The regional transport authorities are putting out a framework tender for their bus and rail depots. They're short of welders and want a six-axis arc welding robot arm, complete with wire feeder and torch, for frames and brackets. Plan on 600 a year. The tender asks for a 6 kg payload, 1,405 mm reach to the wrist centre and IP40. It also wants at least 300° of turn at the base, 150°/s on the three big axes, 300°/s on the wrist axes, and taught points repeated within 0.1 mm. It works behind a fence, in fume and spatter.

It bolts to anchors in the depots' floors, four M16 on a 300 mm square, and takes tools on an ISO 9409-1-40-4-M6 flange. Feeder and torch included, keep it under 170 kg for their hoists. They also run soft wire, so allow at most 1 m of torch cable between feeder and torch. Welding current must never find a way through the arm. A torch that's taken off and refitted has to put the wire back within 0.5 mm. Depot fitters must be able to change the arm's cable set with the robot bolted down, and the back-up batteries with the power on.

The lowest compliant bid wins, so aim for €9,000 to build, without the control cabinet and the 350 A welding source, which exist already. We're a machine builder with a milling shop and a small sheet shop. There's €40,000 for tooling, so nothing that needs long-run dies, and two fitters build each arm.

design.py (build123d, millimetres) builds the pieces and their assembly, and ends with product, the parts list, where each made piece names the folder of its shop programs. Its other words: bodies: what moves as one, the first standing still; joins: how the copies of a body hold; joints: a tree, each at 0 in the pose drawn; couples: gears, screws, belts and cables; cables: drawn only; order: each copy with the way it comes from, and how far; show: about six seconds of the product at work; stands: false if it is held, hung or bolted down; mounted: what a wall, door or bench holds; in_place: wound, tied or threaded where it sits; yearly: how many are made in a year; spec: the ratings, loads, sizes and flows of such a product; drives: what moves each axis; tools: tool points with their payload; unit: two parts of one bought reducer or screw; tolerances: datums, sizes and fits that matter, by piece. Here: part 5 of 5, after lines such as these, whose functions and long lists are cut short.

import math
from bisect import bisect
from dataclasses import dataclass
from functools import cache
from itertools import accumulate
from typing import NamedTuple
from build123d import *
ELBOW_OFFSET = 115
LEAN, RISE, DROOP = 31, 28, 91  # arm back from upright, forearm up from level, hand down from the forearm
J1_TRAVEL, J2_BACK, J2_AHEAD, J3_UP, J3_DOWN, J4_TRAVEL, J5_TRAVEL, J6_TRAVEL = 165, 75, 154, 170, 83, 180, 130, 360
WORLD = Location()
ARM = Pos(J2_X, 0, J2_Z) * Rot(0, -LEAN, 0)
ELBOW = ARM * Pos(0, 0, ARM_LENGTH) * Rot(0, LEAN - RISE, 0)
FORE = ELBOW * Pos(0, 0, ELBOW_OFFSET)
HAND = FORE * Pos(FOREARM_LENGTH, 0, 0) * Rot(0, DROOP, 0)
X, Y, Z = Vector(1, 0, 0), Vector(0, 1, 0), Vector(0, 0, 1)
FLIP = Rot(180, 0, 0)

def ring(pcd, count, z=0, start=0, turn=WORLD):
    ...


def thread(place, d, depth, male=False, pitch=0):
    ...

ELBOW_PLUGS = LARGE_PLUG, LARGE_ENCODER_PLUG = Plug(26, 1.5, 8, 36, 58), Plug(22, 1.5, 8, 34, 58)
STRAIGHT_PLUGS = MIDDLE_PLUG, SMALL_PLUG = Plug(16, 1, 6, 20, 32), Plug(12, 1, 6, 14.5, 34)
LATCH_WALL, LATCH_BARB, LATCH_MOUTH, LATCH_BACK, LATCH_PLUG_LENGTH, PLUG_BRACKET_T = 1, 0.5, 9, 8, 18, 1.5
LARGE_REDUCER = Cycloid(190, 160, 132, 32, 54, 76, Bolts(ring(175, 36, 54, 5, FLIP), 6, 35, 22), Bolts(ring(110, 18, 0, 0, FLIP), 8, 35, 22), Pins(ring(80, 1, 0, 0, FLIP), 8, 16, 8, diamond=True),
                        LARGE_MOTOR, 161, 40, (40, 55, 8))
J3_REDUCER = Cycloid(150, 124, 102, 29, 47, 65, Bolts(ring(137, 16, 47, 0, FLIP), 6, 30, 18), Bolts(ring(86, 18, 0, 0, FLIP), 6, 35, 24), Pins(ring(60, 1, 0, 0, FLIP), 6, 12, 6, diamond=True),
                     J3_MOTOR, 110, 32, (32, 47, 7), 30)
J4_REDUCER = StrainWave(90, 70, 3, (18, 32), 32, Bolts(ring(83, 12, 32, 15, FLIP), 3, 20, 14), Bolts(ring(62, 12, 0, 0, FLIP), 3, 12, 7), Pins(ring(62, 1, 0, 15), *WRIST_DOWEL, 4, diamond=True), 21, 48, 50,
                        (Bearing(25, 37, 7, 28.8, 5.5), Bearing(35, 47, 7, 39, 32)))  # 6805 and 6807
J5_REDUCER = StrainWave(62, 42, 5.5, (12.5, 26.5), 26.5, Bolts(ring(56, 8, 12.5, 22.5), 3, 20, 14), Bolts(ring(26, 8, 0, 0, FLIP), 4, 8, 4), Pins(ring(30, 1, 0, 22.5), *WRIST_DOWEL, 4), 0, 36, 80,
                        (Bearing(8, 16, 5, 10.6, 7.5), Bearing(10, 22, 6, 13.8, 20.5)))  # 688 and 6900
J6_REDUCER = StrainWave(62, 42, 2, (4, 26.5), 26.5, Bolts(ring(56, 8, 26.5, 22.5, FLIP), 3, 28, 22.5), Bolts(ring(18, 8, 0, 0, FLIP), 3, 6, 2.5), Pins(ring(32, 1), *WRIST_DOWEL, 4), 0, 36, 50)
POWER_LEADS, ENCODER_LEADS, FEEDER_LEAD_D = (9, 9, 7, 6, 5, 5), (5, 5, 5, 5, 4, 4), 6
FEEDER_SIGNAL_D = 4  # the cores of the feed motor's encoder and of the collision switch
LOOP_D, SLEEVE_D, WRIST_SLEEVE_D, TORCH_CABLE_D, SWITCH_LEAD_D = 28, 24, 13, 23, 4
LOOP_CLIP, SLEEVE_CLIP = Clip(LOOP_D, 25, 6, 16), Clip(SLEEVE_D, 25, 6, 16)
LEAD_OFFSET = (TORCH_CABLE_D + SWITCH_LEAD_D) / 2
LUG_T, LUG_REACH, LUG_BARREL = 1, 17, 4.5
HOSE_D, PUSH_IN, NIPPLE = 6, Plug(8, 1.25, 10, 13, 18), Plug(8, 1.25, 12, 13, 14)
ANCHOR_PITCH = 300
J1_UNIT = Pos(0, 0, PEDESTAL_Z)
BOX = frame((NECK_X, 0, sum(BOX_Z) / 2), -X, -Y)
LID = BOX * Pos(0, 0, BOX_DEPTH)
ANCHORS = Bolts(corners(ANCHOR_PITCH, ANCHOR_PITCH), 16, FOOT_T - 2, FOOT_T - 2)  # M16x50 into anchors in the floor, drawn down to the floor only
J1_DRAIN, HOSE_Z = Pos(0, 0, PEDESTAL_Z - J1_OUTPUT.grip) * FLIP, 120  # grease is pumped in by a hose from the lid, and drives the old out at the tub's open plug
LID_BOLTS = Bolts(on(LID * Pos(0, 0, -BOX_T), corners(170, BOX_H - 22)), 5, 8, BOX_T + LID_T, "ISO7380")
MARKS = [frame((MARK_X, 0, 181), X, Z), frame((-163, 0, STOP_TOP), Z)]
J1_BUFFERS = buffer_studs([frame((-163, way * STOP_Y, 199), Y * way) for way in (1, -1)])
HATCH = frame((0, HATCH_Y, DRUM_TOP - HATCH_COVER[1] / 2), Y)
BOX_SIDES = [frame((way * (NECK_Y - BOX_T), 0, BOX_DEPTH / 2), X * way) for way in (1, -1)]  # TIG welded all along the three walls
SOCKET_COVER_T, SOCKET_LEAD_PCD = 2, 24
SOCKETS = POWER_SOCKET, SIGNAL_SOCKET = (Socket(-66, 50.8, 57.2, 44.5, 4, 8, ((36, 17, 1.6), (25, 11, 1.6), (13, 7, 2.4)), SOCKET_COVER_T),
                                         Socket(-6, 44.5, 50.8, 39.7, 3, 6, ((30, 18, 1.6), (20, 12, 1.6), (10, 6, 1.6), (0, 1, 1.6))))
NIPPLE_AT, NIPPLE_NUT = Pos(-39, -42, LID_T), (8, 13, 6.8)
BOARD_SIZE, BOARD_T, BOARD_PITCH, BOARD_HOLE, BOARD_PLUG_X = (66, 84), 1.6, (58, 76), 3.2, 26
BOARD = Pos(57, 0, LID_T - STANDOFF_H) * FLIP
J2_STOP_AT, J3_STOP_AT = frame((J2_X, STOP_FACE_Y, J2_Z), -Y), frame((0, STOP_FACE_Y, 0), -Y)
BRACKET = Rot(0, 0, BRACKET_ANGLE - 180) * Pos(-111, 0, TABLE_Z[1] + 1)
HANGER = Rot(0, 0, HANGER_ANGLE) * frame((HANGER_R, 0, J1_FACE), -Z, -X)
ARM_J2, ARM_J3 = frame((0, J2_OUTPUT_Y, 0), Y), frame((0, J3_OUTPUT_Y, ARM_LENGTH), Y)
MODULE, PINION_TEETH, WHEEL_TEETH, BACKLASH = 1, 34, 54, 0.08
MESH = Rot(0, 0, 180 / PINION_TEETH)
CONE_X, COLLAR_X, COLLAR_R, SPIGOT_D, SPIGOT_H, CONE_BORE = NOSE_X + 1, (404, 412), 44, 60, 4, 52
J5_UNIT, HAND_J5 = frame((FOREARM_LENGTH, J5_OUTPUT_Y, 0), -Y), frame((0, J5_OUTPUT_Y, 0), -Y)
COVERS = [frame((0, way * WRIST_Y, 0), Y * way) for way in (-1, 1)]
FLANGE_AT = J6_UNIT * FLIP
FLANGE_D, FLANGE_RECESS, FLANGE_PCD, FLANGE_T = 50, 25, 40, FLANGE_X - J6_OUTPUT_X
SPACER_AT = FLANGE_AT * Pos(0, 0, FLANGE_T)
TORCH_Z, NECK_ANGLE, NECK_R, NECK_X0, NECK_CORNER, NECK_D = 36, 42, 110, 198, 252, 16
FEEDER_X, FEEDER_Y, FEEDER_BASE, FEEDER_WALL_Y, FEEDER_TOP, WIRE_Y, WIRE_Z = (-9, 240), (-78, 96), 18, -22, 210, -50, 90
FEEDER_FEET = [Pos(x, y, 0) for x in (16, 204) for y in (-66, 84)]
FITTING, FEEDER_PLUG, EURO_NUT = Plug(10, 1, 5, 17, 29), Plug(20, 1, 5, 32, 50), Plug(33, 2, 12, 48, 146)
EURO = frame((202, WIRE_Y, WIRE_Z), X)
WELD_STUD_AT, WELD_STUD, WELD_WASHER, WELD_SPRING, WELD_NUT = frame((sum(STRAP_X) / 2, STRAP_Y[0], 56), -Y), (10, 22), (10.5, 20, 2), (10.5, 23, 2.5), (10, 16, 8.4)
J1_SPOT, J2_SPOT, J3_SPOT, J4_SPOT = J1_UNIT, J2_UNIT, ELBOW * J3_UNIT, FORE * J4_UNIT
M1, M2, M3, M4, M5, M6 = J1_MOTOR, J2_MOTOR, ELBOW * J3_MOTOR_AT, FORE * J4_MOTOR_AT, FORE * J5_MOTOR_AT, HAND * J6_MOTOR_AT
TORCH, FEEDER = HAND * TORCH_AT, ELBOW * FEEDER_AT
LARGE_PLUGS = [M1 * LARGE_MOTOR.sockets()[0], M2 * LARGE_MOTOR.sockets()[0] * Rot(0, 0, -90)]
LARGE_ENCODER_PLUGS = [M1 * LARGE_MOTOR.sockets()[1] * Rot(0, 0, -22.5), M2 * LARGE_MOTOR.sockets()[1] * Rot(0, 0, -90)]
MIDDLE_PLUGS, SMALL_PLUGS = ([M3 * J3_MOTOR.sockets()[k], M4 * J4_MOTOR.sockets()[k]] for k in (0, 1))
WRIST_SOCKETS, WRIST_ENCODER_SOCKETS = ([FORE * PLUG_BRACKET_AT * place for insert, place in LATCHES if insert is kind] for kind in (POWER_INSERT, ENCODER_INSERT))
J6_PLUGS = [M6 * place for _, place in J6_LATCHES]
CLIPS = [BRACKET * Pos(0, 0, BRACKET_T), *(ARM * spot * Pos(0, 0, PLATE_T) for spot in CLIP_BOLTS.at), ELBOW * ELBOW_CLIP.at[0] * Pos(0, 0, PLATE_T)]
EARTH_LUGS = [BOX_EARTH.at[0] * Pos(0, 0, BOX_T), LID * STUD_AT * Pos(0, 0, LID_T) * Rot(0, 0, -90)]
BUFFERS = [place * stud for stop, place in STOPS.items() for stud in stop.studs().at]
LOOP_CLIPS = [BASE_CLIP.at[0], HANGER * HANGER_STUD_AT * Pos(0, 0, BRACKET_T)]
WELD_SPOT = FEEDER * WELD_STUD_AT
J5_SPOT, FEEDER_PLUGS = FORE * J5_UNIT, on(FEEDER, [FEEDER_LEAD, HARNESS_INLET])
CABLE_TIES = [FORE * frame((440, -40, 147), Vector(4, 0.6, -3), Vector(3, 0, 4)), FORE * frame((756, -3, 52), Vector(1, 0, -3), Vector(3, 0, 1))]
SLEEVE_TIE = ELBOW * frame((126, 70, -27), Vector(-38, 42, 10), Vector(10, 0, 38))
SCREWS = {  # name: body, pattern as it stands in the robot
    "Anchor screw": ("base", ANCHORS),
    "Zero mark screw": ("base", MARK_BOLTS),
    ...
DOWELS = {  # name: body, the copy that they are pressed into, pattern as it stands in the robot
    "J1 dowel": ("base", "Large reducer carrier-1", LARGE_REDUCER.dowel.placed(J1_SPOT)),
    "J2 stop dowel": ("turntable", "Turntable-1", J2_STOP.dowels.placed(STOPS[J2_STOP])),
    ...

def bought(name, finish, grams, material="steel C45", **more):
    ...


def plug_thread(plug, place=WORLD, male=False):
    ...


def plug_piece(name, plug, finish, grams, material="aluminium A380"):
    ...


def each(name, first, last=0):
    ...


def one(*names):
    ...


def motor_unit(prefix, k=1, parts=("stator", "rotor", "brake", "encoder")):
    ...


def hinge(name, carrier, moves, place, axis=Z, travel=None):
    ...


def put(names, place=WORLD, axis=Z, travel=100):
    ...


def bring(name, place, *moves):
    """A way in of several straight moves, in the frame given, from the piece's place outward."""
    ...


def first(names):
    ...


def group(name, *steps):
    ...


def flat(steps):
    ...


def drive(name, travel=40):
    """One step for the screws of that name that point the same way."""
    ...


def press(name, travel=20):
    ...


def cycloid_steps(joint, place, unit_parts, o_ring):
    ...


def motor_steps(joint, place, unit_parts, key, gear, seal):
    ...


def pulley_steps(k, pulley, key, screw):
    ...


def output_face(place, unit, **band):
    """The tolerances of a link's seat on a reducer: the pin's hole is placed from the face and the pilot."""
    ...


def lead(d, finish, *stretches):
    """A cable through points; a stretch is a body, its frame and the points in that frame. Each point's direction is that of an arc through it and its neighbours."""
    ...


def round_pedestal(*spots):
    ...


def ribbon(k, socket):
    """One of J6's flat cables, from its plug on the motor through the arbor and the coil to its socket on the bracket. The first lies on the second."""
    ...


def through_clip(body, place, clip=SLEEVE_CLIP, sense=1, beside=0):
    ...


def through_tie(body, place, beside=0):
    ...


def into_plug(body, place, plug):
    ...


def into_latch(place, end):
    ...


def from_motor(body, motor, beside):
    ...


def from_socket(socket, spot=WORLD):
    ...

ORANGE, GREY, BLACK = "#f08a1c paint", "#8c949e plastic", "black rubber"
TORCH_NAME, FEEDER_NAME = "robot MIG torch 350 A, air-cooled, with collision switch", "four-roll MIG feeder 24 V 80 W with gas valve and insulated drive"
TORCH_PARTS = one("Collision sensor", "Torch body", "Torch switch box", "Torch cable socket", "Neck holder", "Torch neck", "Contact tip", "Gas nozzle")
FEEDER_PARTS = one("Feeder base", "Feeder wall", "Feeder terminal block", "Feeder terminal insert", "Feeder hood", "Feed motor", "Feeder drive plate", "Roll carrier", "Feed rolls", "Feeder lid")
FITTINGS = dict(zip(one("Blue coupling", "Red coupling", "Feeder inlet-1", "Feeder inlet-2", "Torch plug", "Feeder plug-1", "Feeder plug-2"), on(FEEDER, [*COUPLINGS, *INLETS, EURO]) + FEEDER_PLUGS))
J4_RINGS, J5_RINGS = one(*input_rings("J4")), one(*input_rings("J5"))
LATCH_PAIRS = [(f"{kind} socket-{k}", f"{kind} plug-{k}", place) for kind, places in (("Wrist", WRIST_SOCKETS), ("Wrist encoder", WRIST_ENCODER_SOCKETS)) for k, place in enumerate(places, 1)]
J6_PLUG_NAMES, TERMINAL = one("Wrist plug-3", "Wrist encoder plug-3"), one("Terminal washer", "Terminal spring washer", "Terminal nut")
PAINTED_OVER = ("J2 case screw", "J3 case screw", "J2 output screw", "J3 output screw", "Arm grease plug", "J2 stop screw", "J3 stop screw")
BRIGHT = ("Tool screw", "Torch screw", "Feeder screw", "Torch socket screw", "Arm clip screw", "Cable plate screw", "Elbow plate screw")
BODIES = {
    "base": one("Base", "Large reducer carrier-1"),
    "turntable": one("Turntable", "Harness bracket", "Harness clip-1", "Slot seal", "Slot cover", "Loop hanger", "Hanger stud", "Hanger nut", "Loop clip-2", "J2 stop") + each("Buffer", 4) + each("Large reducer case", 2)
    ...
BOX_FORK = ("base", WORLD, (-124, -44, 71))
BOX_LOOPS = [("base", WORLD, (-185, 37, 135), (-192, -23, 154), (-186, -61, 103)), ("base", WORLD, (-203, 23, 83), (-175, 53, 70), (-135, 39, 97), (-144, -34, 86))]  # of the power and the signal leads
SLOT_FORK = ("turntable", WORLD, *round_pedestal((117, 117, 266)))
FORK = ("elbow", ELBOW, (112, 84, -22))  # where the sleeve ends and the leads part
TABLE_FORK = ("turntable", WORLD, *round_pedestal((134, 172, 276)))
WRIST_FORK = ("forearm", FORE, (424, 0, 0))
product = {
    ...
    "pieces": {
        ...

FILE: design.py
        "Roll carrier": bought(FEEDER_NAME, "black plastic", 250, "PA6-GF30"),
        "Feed rolls": bought(FEEDER_NAME, "chrome", 420),
        "Feeder lid": bought(FEEDER_NAME, "#d0d0d6 plastic", 35, "PC"),

        "Torch socket": bought("Euro torch socket 500 A with current strap and M10 stud", "brass", 400, "brass C360", threads=[plug_thread(EURO_NUT, EURO * FLIP, True), thread(WELD_STUD_AT * FLIP, *WELD_STUD, True)]),
        "Terminal washer": {"bought": f"ISO7089 M{WELD_STUD[0]}", "finish": "zinc steel"},
        "Terminal spring washer": bought("conical spring washer DIN 6796 {}x{}x{}".format(*WELD_SPRING), "zinc steel", 6.5, "spring steel"),
        "Terminal nut": {"bought": f"ISO4032 M{WELD_STUD[0]}", "finish": "zinc steel"},
        "Torch plug": bought("Euro torch plug 350 A with union nut and bend guard", "#2a2a2a plastic", 220, "PA6-GF30", threads=[thread(FLIP, EURO_NUT.thread, EURO_NUT.engaged + 2, pitch=EURO_NUT.pitch)]),
        "Blue coupling": plug_piece("quick coupling DN5, blue", FITTING, "#243c96 plastic", 25, "brass C360"),
        "Red coupling": plug_piece("quick coupling DN5, red", FITTING, "#d03028 plastic", 25, "brass C360"),
        "Feeder inlet": plug_piece("inlet fitting for wire conduit or gas", FITTING, "brass", 25, "brass C360"),
        "Feeder plug": plug_piece("keyed control plug, 12 poles, 50 V 10 A", FEEDER_PLUG, "chrome", 70, "zinc"),
        **{name: {"bought": f"{bolts.kind} M{bolts.m}x{bolts.length}", "finish": ORANGE if name in PAINTED_OVER else "zinc steel" if name in BRIGHT else "blackened steel"} for name, (_, bolts) in SCREWS.items()},
        "Anchor screw": bought("socket screw M16 for a floor anchor", "blackened steel", 90, threads=[thread(WORLD, ANCHORS.m, ANCHORS.length, True)])},
    "bodies": {body: copies + [copy for name, (owner, *_, pattern) in (SCREWS | DOWELS).items() if owner == body for copy in each(name, len(pattern.at))] for body, copies in BODIES.items()},
    "joins": [[a, b, "press"] for a, b in [
        *((nut, "Connector box-1") for nut in each("Clinch nut", 4)), *((post, "Box lid-1") for post in each("Standoff", 4) + one("Earth stud")), *((seal, "Turntable-1") for seal in each("Large lip seal", 2)),
        *((pin, host) for name, (_, host, pins) in DOWELS.items() for pin in each(name, len(pins.at))), one("J3 lip seal", "Elbow"), one("J4 lip seal", "Elbow"), one("Liner seal", "Elbow"),
        one("J4 bearing inner ring", "J4 shaft"), one("J5 bearing inner ring", "J5 stub"), one("J5 V-ring", "J5 stub"), one("Liner bush", "Cable liner"),
        one("Ribbon grommet-1", "Coil arbor"), one("Ribbon grommet-2", "Coil cup"), one("Sleeve grommet", "Forearm"), one("Hanger stud", "Loop hanger"), one("Pulley rim", "Pulley-2")]]
    + [[side, "Connector box-1", "weld"] for side in each("Box side", 2)]
    + [[a, b, "snap"] for socket, plug, _ in LATCH_PAIRS for a, b in ((socket, "Plug bracket-1"), (plug, socket))] + [[plug, "J6 motor stator-1", "snap"] for plug in J6_PLUG_NAMES],
    # The lugs of J1 to J3 lie flat on their buffers 1 to 1.6 degrees past the ranges. The drives' peak torque gives 13, 16 and 14 MPa there; with the weight at its worst, 22 at J2 and 18 at J3.
    # At full speed the controller brakes first; failing that, the buffers are crushed, and lug meets iron or dowelled steel.
    # The controller stops J2 at 115 degrees ahead of upright, as the floor comes before the buffers there.
    # The controller keeps torch and feeder off the links, and the robot works behind a fence.
    # Zeros are set with a gauge pin through a pair of holes at each joint: arm upright and facing forward, forearm square to it, wrist straight.
    "joints": [
        hinge("J1", "base", "turntable", J1_SPOT, Z, [-J1_TRAVEL, J1_TRAVEL]),
        hinge("J2", "turntable", "lower arm", J2_SPOT, Z, [LEAN - J2_BACK, LEAN + J2_AHEAD]),
        hinge("J3", "lower arm", "elbow", J3_SPOT, Z, [RISE - LEAN - J3_UP, RISE - LEAN + J3_DOWN]),
        hinge("J4", "elbow", "forearm", J4_SPOT, -Z, [-J4_TRAVEL, J4_TRAVEL]),
        hinge("J5", "forearm", "hand", HAND, Y, [-J5_TRAVEL - DROOP, J5_TRAVEL - DROOP]),
        hinge("J6", "hand", "flange", HAND * FLANGE_AT, Z, [-J6_TRAVEL, J6_TRAVEL]),
        hinge("J1 motor", "turntable", "J1 rotor", M1, -Z), hinge("J2 motor", "turntable", "J2 rotor", M2, -Z), hinge("J3 motor", "elbow", "J3 rotor", M3, -Z),
        hinge("J4 motor", "elbow", "J4 rotor", M4), hinge("J4 input", "elbow", "J4 input", J4_SPOT, -Z),
        hinge("J5 motor", "forearm", "J5 rotor", M5, -Z), hinge("J5 input", "forearm", "J5 input", FORE * J5_UNIT, -Z), hinge("J6 motor", "hand", "J6 rotor", M6)],
    "couples": [
        {"follows": "J1 motor", "drive": "J1", "ratio": -LARGE_REDUCER.ratio, "between": one("Large input gear-1", "Large reducer carrier-1"), "unit": True},
        {"follows": "J2 motor", "drive": "J2", "ratio": LARGE_REDUCER.ratio, "between": one("Large input gear-2", "Large reducer carrier-2"), "unit": True},
        {"follows": "J3 motor", "drive": "J3", "ratio": -J3_REDUCER.ratio, "between": one("J3 input gear", "J3 reducer carrier"), "unit": True},
        {"follows": "J4 input", "drive": "J4", "ratio": -J4_REDUCER.ratio, "between": one("J4 wave generator", "J4 flexspline"), "unit": True},
        {"follows": "J4 motor", "drive": "J4 input", "ratio": -WHEEL_TEETH / PINION_TEETH, "between": one("J4 pinion", "J4 wheel")},
        {"follows": "J5 input", "drive": "J5", "ratio": -J5_REDUCER.ratio, "between": one("J5 wave generator", "J5 flexspline"), "unit": True},
        {"follows": "J5 motor", "drive": "J5 input", "between": one("Pulley-2", "Pulley-1"), "belt": "J5 belt-1"},
        {"follows": "J6 motor", "drive": "J6", "ratio": -J6_REDUCER.ratio, "between": one("J6 wave generator", "J6 flexspline"), "unit": True}],
    # Each rating is the lesser of what the reducer bears and of motor torque x ratio x efficiency (0.8 cycloidal, 0.7 strain wave).
    # At full stretch, weight and payload ask 380 N m of J2, 126 of J3 and 10 of J4 and J5. Top speeds need 3,500 to 5,000 rpm.
    "drives": [{"joint": joint, "by": motor_unit(motor, k)[:2], "rated": rated, "peak": peak, "speed": speed, "brake": True} for joint, motor, k, rated, peak, speed in (
        ("J1", "Large motor", 1, 410, 1030, 175), ("J2", "Large motor", 2, 410, 1030, 175), ("J3", "J3 motor", 1, 167, 410, 185),
        ("J4", "J4 motor", 1, 33, 73, 330), ("J5", "Wrist motor", 1, 16, 35, 360), ("J6", "J6 motor", 1, 11, 23, 600))],
    "tools": [{"on": "Tool flange-1", "at": tuple((HAND * SPACER_AT).position), "payload_kg": 6}],
    # Supply, all from the cabinet through the two base sockets. The stop chain there cuts the drivers' power and the brakes' 24 V.
    #   Earth, from a 23 A pole of the power socket to a screw through box and base, to a stud in the lid, and with each motor lead.
    #   Motor phases, 200 V from one driver each, which also guards it against overload; power socket, sleeve, the motor's power plug.
    #     J1 and J2 8 A (23 A peak), on the other six 23 A poles; J3 4 A (12 A), J4 1.5 A (4.5 A), J5 and J6 1.1 A (3.3 A), on twelve 13 A poles.
    #     J6's power and encoder leads go on from the wrist's plug bracket as two flat cables, 300 V 4 A, with plugs at both ends.
    #   Brakes, 24 V from each driver's brake output: J1 and J2 0.8 A, J3 0.4 A, J4 to J6 0.3 A; twelve 13 A poles, then in the motor's power lead.
    #   Encoders, 5 V 0.1 A each from their drivers, with one data pair; signal socket, sleeve, a lead and a plug of its own for each.
    #   Encoder back-up, 3.6 V 0.3 mA from the two fused cells of the battery board; its lead joins the encoder leads in the sleeve.
    #   Feed motor 24 V 3.5 A, gas valve 24 V 0.3 A, from the welding source's feeder output; the last four 13 A poles, sleeve, the plug on the far side of the hood.
    #   Feed motor's encoder, 5 V 50 mA and two tracks, to the welding source's speed control; four poles of the signal socket, sleeve, the same plug.
    #   The feeder's rear plug takes the same circuits from a source that has a control lead of its own.
    #   Collision switch, 24 V 10 mA, to the cabinet's safety input; signal socket, feeder lead, the thin lead along the torch cable.
    #   Welding current, 350 A, by the welding source's own lead to the M10 stud on the torch socket's strap, then through the torch cable.
    "cables": [
        # The greased sleeve runs half round the pedestal, turns in a U of R82 and comes back above itself, below the reducer's flange; the U rolls along at half the speed of J1.
        # A clip holds each end of the loop. From the second clip on the sleeve stands still on the table, and only the band passes it.
        lead(LOOP_D, GREY, BOX_FORK, through_clip("base", LOOP_CLIPS[0], LOOP_CLIP),
             ("base", WORLD, *round_pedestal((113, 147, 57), (111, 114, 37), (112, 80, 32), (112, 45, 32), (112, 10, 32), (112, -22, 33), (110, -53, 57), (107, -65, 115), (105, -53, 174), (105, -22, 197))),
             ("turntable", WORLD, *round_pedestal((105, 8, 197), (104, 38, 196))), through_clip("turntable", LOOP_CLIPS[1], LOOP_CLIP, -1),
             ("turntable", WORLD, *round_pedestal((108, 88, 206), (110, 100, 226), (112, 108, 247))), SLOT_FORK),
        # The leads lie loose in the soft sleeve, and keep three of their own diameters' radius where it folds.
        # 575 mm of it lie between the table's clip and the arm's, so that J2 flexes it on 3 diameters or more.
        lead(SLEEVE_D, GREY, SLOT_FORK, ("turntable", WORLD, *round_pedestal((127, 135, 279))), through_clip("turntable", CLIPS[0], sense=-1),
             ("turntable", WORLD, (-138, -16, 275), (-104, -96, 278), (-42, -127, 278), (9, -145, 284), (32, -171, 298), (45, -202, 320), (56, -219, 340)),
             ("lower arm", ARM, (-88, -229, 11), (-56, -210, 19), (-35, -154, 55)), through_clip("lower arm", CLIPS[1]), ("lower arm", ARM, (-34, -142, 160), (-44, -140, 280), (-36, -143, 420), (-30, -152, 475)),
             through_clip("lower arm", CLIPS[2]), ("lower arm", ARM, (-33, -181, 581), (-36, -191, 635)),
             ("elbow", ELBOW, (-27, -168, 84), (16, -110, 95), (88, -89, 83), (135, -85, 68)), through_clip("elbow", CLIPS[3], sense=-1), ("elbow", ELBOW, (215, -56, 5), (194, 6, -26), (150, 45, -32)),
             through_tie("elbow", SLEEVE_TIE), FORK),
        # All that runs from the lid into the base lies in a loop, so the lid tips down flat with its leads on, and the cells are changed under power.
        *(lead(d, GREY, from_socket(socket, spot), loop, BOX_FORK)
          for socket, loop, sizes in zip(SOCKETS, BOX_LOOPS, ((*POWER_LEADS, FEEDER_LEAD_D), (*ENCODER_LEADS, FEEDER_SIGNAL_D))) for d, spot in zip(sizes, ring(SOCKET_LEAD_PCD, len(sizes)))),
        *(lead(3, "#8cb41e plastic", from_socket(POWER_SOCKET), ("base", WORLD, *loop), ("base", lug, (0, LUG_REACH + 13, 18), (0, LUG_REACH, LUG_BARREL / 2)))
          for lug, loop in zip(EARTH_LUGS, ([(-217, 64, 77), (-204, 77, 55), (-194, 88, 61), (-213, 89, 127)], []))),
        lead(HOSE_D, "white plastic", ("base", J1_DRAIN, (0, 0, PUSH_IN.length)), ("base", WORLD, (-12, 0, 131), (-30, 0, HOSE_Z), (-75, 0, HOSE_Z), (-100, 0, HOSE_Z), (-150, -14, 112), (-186, -36, 86), (-192, -14, 54), (-204, 24, 54)),
             ("base", LID * NIPPLE_AT, (0, 0, -NIPPLE.engaged - 12), (0, 0, -NIPPLE.engaged))),
        lead(4, BLACK, ("base", LID * BOARD, (BOARD_PLUG_X, 0, 8), (BOARD_PLUG_X, 0, 20)), ("base", WORLD, (-208, -76, 138), (-198, -82, 142), (-183, -93, 131), (-189, -77, 73)), BOX_FORK),
        lead(POWER_LEADS[0], GREY, TABLE_FORK, ("turntable", WORLD, (-142, 6, 295), (-150, 0, 322)), into_plug("turntable", LARGE_PLUGS[0], LARGE_PLUG)),
        lead(ENCODER_LEADS[0], BLACK, TABLE_FORK, ("turntable", WORLD, (-132, 8, 296), (-130, 28, 345), (-126, 46, 405)), into_plug("turntable", LARGE_ENCODER_PLUGS[0], LARGE_ENCODER_PLUG)),
        lead(POWER_LEADS[1], GREY, SLOT_FORK, ("turntable", WORLD, (-65, 117, 281), (-61, 157, 293), (-24, 179, 284), (15, 163, 293)), into_plug("turntable", LARGE_PLUGS[1], LARGE_PLUG)),
        lead(ENCODER_LEADS[1], BLACK, SLOT_FORK, ("turntable", WORLD, (-92, 116, 284), (-70, 172, 288), (0, 228, 290), (46, 250, 304)), into_plug("turntable", LARGE_ENCODER_PLUGS[1], LARGE_ENCODER_PLUG)),
        lead(POWER_LEADS[2], BLACK, FORK, ("elbow", ELBOW, (62, 93, -42), (5, 93, -63), (-41, 88, -96), (-77, 81, -94), (-89, 75, -62)), into_plug("elbow", MIDDLE_PLUGS[0], MIDDLE_PLUG)),
        lead(ENCODER_LEADS[2], BLACK, FORK, ("elbow", ELBOW, (70, 108, -28), (10, 130, -48), (-44, 138, -84), (-72, 138, -84), (-83, 138, -60)), into_plug("elbow", SMALL_PLUGS[0], SMALL_PLUG)),
        lead(POWER_LEADS[3], BLACK, FORK, ("elbow", ELBOW, (88, 112, 20), (62, 146, 76), (34, 146, 108)), into_plug("elbow", MIDDLE_PLUGS[1], MIDDLE_PLUG)),
        lead(ENCODER_LEADS[3], BLACK, FORK, ("elbow", ELBOW, (80, 110, 24), (20, 140, 70), (-28, 144, 104)), into_plug("elbow", SMALL_PLUGS[1], SMALL_PLUG)),
        lead(FEEDER_LEAD_D, BLACK, FORK, ("elbow", ELBOW, (94, 126, 30), (80, 166, 140), (52, 182, 230)), into_plug("elbow", FEEDER_PLUGS[1], FEEDER_PLUG)),
        # The wrist's four leads twist with J4 over the 450 mm between the back of the elbow and the grommet.
        lead(WRIST_SLEEVE_D, BLACK, FORK, ("elbow", ELBOW, (75, 101, 25), (1, 99, 59), (-64, 71, 73), (-72, 19, 103), (-34, -6, 118), (20, 0, ELBOW_OFFSET), (60, 0, ELBOW_OFFSET)), ("forearm", FORE, (170, 0, 0), (240, 0, 0), (COLLAR_X[0], 0, 0)), WRIST_FORK),
        *(lead(d, BLACK, WRIST_FORK, ("forearm", FORE, (451, 12, z), (464, 36, z), (484, 57, z)), into_latch(place, LATCH_PLUG_LENGTH))
          for d, place in zip(POWER_LEADS[4:] + ENCODER_LEADS[4:], WRIST_SOCKETS + WRIST_ENCODER_SOCKETS) for z in [(FORE.inverse() * place).position.Z]),
        lead(POWER_LEADS[4], BLACK, from_motor("forearm", M5, -2.5),
             ("forearm", FORE, (455, 18, -7), (461, 47, -14), (477, 66, -18), (492, 70, -18), (535, 69, -21), (553, 66, -19), (563, 63, -3), (553, 60, 14)), into_latch(WRIST_SOCKETS[0], -LATCH_BACK)),
        lead(ENCODER_LEADS[4], BLACK, from_motor("forearm", M5, 2.5),
             ("forearm", FORE, (457, 18, 1), (460, 48, -8), (478, 67, -11), (496, 71, -11), (533, 71, -20), (548, 71, -18), (555, 67, -6), (549, 62, 4)), into_latch(WRIST_ENCODER_SOCKETS[0], -LATCH_BACK)),
        ribbon(0, WRIST_SOCKETS[1]), ribbon(1, WRIST_ENCODER_SOCKETS[1]),
        lead(TORCH_CABLE_D, BLACK, ("elbow", FEEDER, (348, WIRE_Y, WIRE_Z), (366, WIRE_Y, WIRE_Z)), ("elbow", FORE, (402, -46, 172)), through_tie("elbow", CABLE_TIES[0]),
             ("forearm", FORE, (474, -34, 116), (516, -28, 92)), ("flange", FORE, (724, -6, 82)), through_tie("flange", CABLE_TIES[1]), ("flange", TORCH, (-120, 0, TORCH_Z + 2), (-50, 0, TORCH_Z), (-22, 0, TORCH_Z))),
        lead(SWITCH_LEAD_D, BLACK, ("elbow", FEEDER, (FEEDER_X[1], -20, 100), (270, -22, 102), (360, -30, 100)), ("elbow", FORE, (406, -36, 182)), through_tie("elbow", CABLE_TIES[0], LEAD_OFFSET),
             ("forearm", FORE, (480, -23, 122), (518, -15, 96)), ("flange", FORE, (728, 6, 88)), through_tie("flange", CABLE_TIES[1], LEAD_OFFSET),
             ("flange", TORCH, (-120, 0, TORCH_Z + 20), (-30, 0, TORCH_Z + 19), (20, 0, TORCH_Z + 24), (51, 0, TORCH_Z + 26))),
        lead(4, BLACK, ("elbow", FEEDER, (-4, -38, 58), (2, -32, 48), (5, -24, 44), (5, -16, 44), (10, 0, 50)))],
    "order": flat([
        first("Base"), put("Loop clip-1", BOX, Z, 120), drive("Base clip screw", 100), [put(f"Base buffer-{k}", place, Z, 30) for k, place in enumerate(J1_BUFFERS.at, 1)],
        [put(f"Zero mark-{k}", MARKS[k - 1], Z, 60) for k in (1, 2)], drive("Zero mark screw"), drive("Earth screw"),
        group("box", first("Connector box"), [put(f"Box side-{k}", BOX * place, Z, 20) for k, place in enumerate(BOX_SIDES, 1)],
              [bring(f"Clinch nut-{k}", BOX, (0, 0, -6), (0, -0.5 * spot.position.Y, 0), (0, 0, 60)) for k, spot in enumerate(LID_BOLTS.seen_from(BOX).at, 1)]),
        put("@box", BOX), drive("Box screw", 100), put("Earth lug-1", BOX), drive("Box earth screw", 100),
        group("lid", first("Box lid"), put(each("Standoff", 4) + one("Earth stud"), LID, Z, 20), put("Earth lug-2", LID, -Z, 20), put("Earth nut", LID, -Z, 20),
              put("Drain nipple", LID, Z, 20), put("Nipple nut", LID, -Z, 20), put(["Base socket", "Signal socket"], LID, -Z), put("Socket cover", LID, -Z), drive("Power socket screw"), drive("Socket screw"),
              put("Battery board", LID, -Z), drive("Board screw")),
        # The finished harness goes in, and comes out for a change, with the robot standing: its sockets by the hatch and the duct, its plugs by the hatch and the slot above it.
        # The hanger comes and goes with it, and the band slides in or out through the hatch.
        group("turntable", first("Turntable"), cycloid_steps("J1", J1_SPOT, ["Large reducer case-1", "Large reducer carrier-1"], "Large O-ring-1"), drive("J1 grease plug"), drive("J2 grease plug"),
              group("hanger", first("Loop hanger"), put("Hanger stud", LOOP_CLIPS[1], -Z, 20), put("Loop clip-2", LOOP_CLIPS[1], Z, 40), put("Hanger nut", LOOP_CLIPS[1], Z, 40)),
              put("@hanger", HANGER, -X, 40), drive("Hanger screw", 200)),
        put("Loop band", travel=80), put("Output O-ring-1"), put("@turntable", travel=150), drive("J1 output screw", 170), put("Drain fitting", WORLD, -Z, 180),  # from below, with the base on a stand
        put("@lid", LID), drive("Lid screw"), put("Hatch cover", HATCH, Z, 60), drive("Hatch screw"), put("Slot seal", travel=40), put("Slot cover", travel=40), drive("Slot cover screw"),
        motor_steps("J1", M1, motor_unit("Large motor", 1), "Large key-1", "Large input gear-1", "Large lip seal-1"),
        cycloid_steps("J2", J2_SPOT, ["Large reducer case-2", "Large reducer carrier-2"], "Large O-ring-2"),
        motor_steps("J2", M2, motor_unit("Large motor", 2), "Large key-2", "Large input gear-2", "Large lip seal-2"),
        bring("Harness bracket", BRACKET, (0, 0, 12), (-120, 0, 0)), drive("Bracket screw", 220), bring("Harness clip-1", BRACKET, (0, 0, 40), (-120, 0, 0)), drive("Bracket clip screw", 220),
        [put(f"{name}-{k}", place, Z, 30) for name, places in (("Elbow plug", LARGE_PLUGS), ("Encoder elbow plug", LARGE_ENCODER_PLUGS)) for k, place in enumerate(places, 1)],
        press("J2 stop dowel"), group("J2 stop", first("J2 stop"), [put(f"Buffer-{k}", BUFFERS[k - 1], Z, 30) for k in (1, 2, 3, 4)]), put("@J2 stop", J2_STOP_AT), drive("J2 stop screw"),
        group("arm", first("Lower arm"), put(each("Output O-ring", 2, 3), WORLD, Y, 20)), put("@arm", WORLD, -Y), drive("J2 output screw", 80),
        group("elbow", first("Elbow"),  # the feeder goes on first, while nothing stands under its screws
              put("Feeder plate", ELBOW), drive("Feeder plate screw"), put(each("Insulator", 4), ELBOW, Z, 30), put(FEEDER_PARTS, ELBOW),
              [bring(f"{name}-{k}", ELBOW, (0, 0, -6), (0, 2 * foot.position.Y, 0)) for name in ("Insulating washer", "Feeder washer") for k, foot in enumerate(FEEDER_FEET, 1)], drive("Feeder screw"),
              cycloid_steps("J3", J3_SPOT, ["J3 reducer case", "J3 reducer carrier"], "J3 O-ring"),
              motor_steps("J3", M3, motor_unit("J3 motor"), "J3 key", "J3 input gear", "J3 lip seal"), drive("J3 grease plug"),
              press("J3 stop dowel"), group("J3 stop", first("J3 stop"), [put(f"Buffer-{k}", BUFFERS[k - 1], Z, 30) for k in (5, 6)]), put("@J3 stop", WORLD, -Y), drive("J3 stop screw"),
              group("J4 reducer", first(["J4 circular spline", "J4 flexspline", "J4 wave generator", *J4_RINGS]),
                    put("J4 wheel key", J4_SPOT, X, 50), put("J4 wheel", J4_SPOT, Z, 40), drive("Wheel set screw")),
              put("@J4 reducer", FORE, X, 150), drive("J4 case screw", 100),
              group("J4 shaft", first("J4 shaft"), press("J4 dowel"), put(["J4 bearing inner ring", "J4 bearing outer ring"], FORE, X, 30), press("Shaft dowel"),
                    put("Liner O-ring", FORE, -X, 20), put("Cable liner", FORE, -X, 20), drive("Liner screw", 100), put("Liner bush", FORE, -X, 20)),
              put("@J4 shaft", FORE, X, 170), drive("J4 output screw", 80), put("J4 lip seal", FORE, X, 30), put("Liner seal", FORE, -X, 140), put("J4 motor O-ring", M4, -Z, 160),
              group("J4 motor", first([*motor_unit("J4 motor"), "J4 motor seal"]), put("J4 motor key", M4 * MESH, X, 50), put("J4 pinion", M4, Z, 40), drive("Pinion set screw")),
              put("@J4 motor", M4, -Z, 220), drive("J4 motor screw", 170), drive("J4 grease plug"),
              put("Cable plate-3", WORLD, -Y), drive("Elbow plate screw"), put("Harness clip-4", WORLD, -Y), drive("Elbow clip screw"), put("Forearm", FORE, X, 40), drive("Forearm screw", 200)),
        put("@elbow", WORLD, Y, 30), drive("J3 output screw", 60), drive("Arm grease plug", 80),
        put(each("Cable plate", 2), WORLD, -Y), drive("Cable plate screw", 60), put(each("Harness clip", 2, 3), WORLD, -Y), drive("Arm clip screw", 60),
        group("wrist", first("Wrist housing"), press("Collar dowel"), group("hand", first("Hand"), press("J5 dowel"), press("Nose dowel")), put("@hand", FORE, X, 150),
              group("J5 reducer", first(["J5 circular spline", "J5 flexspline", "J5 wave generator", *J5_RINGS]), pulley_steps(1, "Pulley-1", "Wrist key-3", "Input pulley set screw")),
              put("@J5 reducer", WORLD, -Y), drive("J5 case screw"), drive("J5 output screw", 110),
              group("J5 motor", first(motor_unit("Wrist motor", 1)), put("J5 motor plate", M5, Z, 40), drive("J5 motor screw", 100),
                    group("motor pulley", first("Pulley-2"), put("J5 belt", M5, Z, 20), put("Pulley rim", M5, Z, 20)), pulley_steps(2, "@motor pulley", "Wrist key-1", "Motor pulley set screw")),
              put("@J5 motor", M5, Z, 140), drive("Motor plate screw"),
              group("J6 drive", first("Hand nose"), press("J6 case dowel", 40), put("J6 motor O-ring", M6, -Z, 20), put([*motor_unit("J6 motor"), "J6 motor seal"], M6, -Z, 50), drive("J6 motor screw", 100),
                    put("Wrist key-2", M6, X, 5), put("J6 case O-ring", M6, Z, 40), put("J6 wave generator", M6, Z, 40), drive("J6 end screw"), put(["J6 circular spline", "J6 flexspline"], M6, Z, 40), drive("J6 case screw")),
              put("@J6 drive", M6, Z, 130), drive("Nose screw"), put("Coil arbor", WORLD, Y, 70), [bring(plug, place, (0, 0, 12), (40, 0, 0)) for plug, place in zip(J6_PLUG_NAMES, J6_PLUGS)],
              put("Hand gasket", HAND, Z, 30), put("Hand cover", HAND, Z, 30), drive("Hand cover screw"),
              group("stub", first("J5 stub"), put("J5 V-ring", WORLD, -Y, 20), put(["J5 bearing inner ring", "J5 bearing outer ring"], WORLD, -Y, 20)), put("@stub", WORLD, Y), drive("Stub screw"),
              put("Ribbon grommet-1", WORLD, Y, 40), group("cup", first("Coil cup"), put("Ribbon grommet-2", FORE, -X, 20)), put("@cup", WORLD, Y, 40),
              put("Plug bracket", WORLD, Y, 40), drive("Plug bracket screw"), [bring(socket, place, (0, 0, -14), (40, 0, 0)) for socket, _, place in LATCH_PAIRS],
              group("flange", first("Tool flange"), press("J6 dowel"), press("Tool dowel")), put("@flange", HAND, X, 30), drive("J6 output screw")),
        put("Sleeve grommet", FORE, X, 20),  # once the wrist's plugs have passed the liner, one after the other, and come out of the cone
        put("@wrist", FORE, X, 40), drive("Wrist screw", 60),
        [bring(plug, place, (0, 0, 12), (40, 0, 0)) for _, plug, place in LATCH_PAIRS],
        [put(f"{name}-{k}", FORE * cover, Z, 30) for name in ("Wrist gasket", "Wrist cover") for k, cover in enumerate(COVERS, 1)], drive("Cover screw"),
        put("Torch socket", FEEDER, X), drive("Torch socket screw"), [put(name, WELD_SPOT, Z, 30) for name in TERMINAL], [put(name, place, Z, 40) for name, place in FITTINGS.items()],
        [put(f"{name}-{k}", place, Z, 30) for name, places in (("Motor plug", MIDDLE_PLUGS), ("Encoder plug", SMALL_PLUGS)) for k, place in enumerate(places, 1)],
        put("Torch spacer", HAND, X, 40), group("torch bracket", first("Torch bracket"), press("Bracket dowel"), press("Torch dowel"), put(each("Tool bush", 4), HAND, X, 20)),
        put("@torch bracket", HAND, X, 40), put(each("Tool washer", 4), HAND, X, 20), drive("Tool screw"),
        put(TORCH_PARTS, TORCH), put(each("Torch washer", 2), TORCH, -Z, 20), drive("Torch screw"),
        {"put": each("Cable tie", 2) + one("Sleeve tie"), "in_place": "tied"}, drive("Anchor screw")]),
    "show": [
        {"move": {"J1": -100, "J2": 10, "J3": 0, "J4": -50, "J5": -40, "J6": 120}, "seconds": 1},
        {"move": {"J1": -23, "J2": 17, "J3": 28, "J4": 10, "J5": -63, "J6": 9}, "seconds": 1},
        {"move": {"J1": -22, "J2": 20, "J3": 37, "J4": 10, "J5": -74, "J6": 10}, "seconds": 0.4},
        {"move": {"J1": -13, "J2": 13, "J3": 43, "J4": 10, "J5": -77, "J6": 10}, "seconds": 0.6, "steady": True},
        {"move": {"J1": -2, "J2": 10, "J3": 47, "J4": 10, "J5": -80, "J6": 10}, "seconds": 0.6, "steady": True},
        {"move": {"J1": 9, "J2": 11, "J3": 49, "J4": 9, "J5": -85, "J6": 9}, "seconds": 0.6, "steady": True},
        {"move": {"J1": 20, "J2": 15, "J3": 47, "J4": 9, "J5": -91, "J6": 9}, "seconds": 0.6, "steady": True},
        {"move": {"J1": 19, "J2": 11, "J3": 39, "J4": 8, "J5": -78, "J6": 8}, "seconds": 0.4},
        {"move": {"J1": 70, "J2": 15, "J3": -15, "J4": 50, "J5": -50, "J6": -120}, "seconds": 0.8},
        {"move": {"J1": 0, "J2": 0, "J3": 0, "J4": 0, "J5": 0, "J6": 0}, "seconds": 0.8}],
    "tolerances": {"Base": output_face(J1_UNIT, LARGE_REDUCER, size="H7"), "Lower arm": output_face(ARM_J2, LARGE_REDUCER, size="H7"), "J4 shaft": output_face(FLIP, J4_REDUCER)},
    "stands": False,
    "mounted": ["Base-1"] + each("Anchor screw", 4),
    "spec": {"grams": 152000, "ip": 40, "mates": [["Tool flange-1", f"PCD {FLANGE_PCD}"], ["Base-1", f"holes {ANCHOR_PITCH}"]]}}
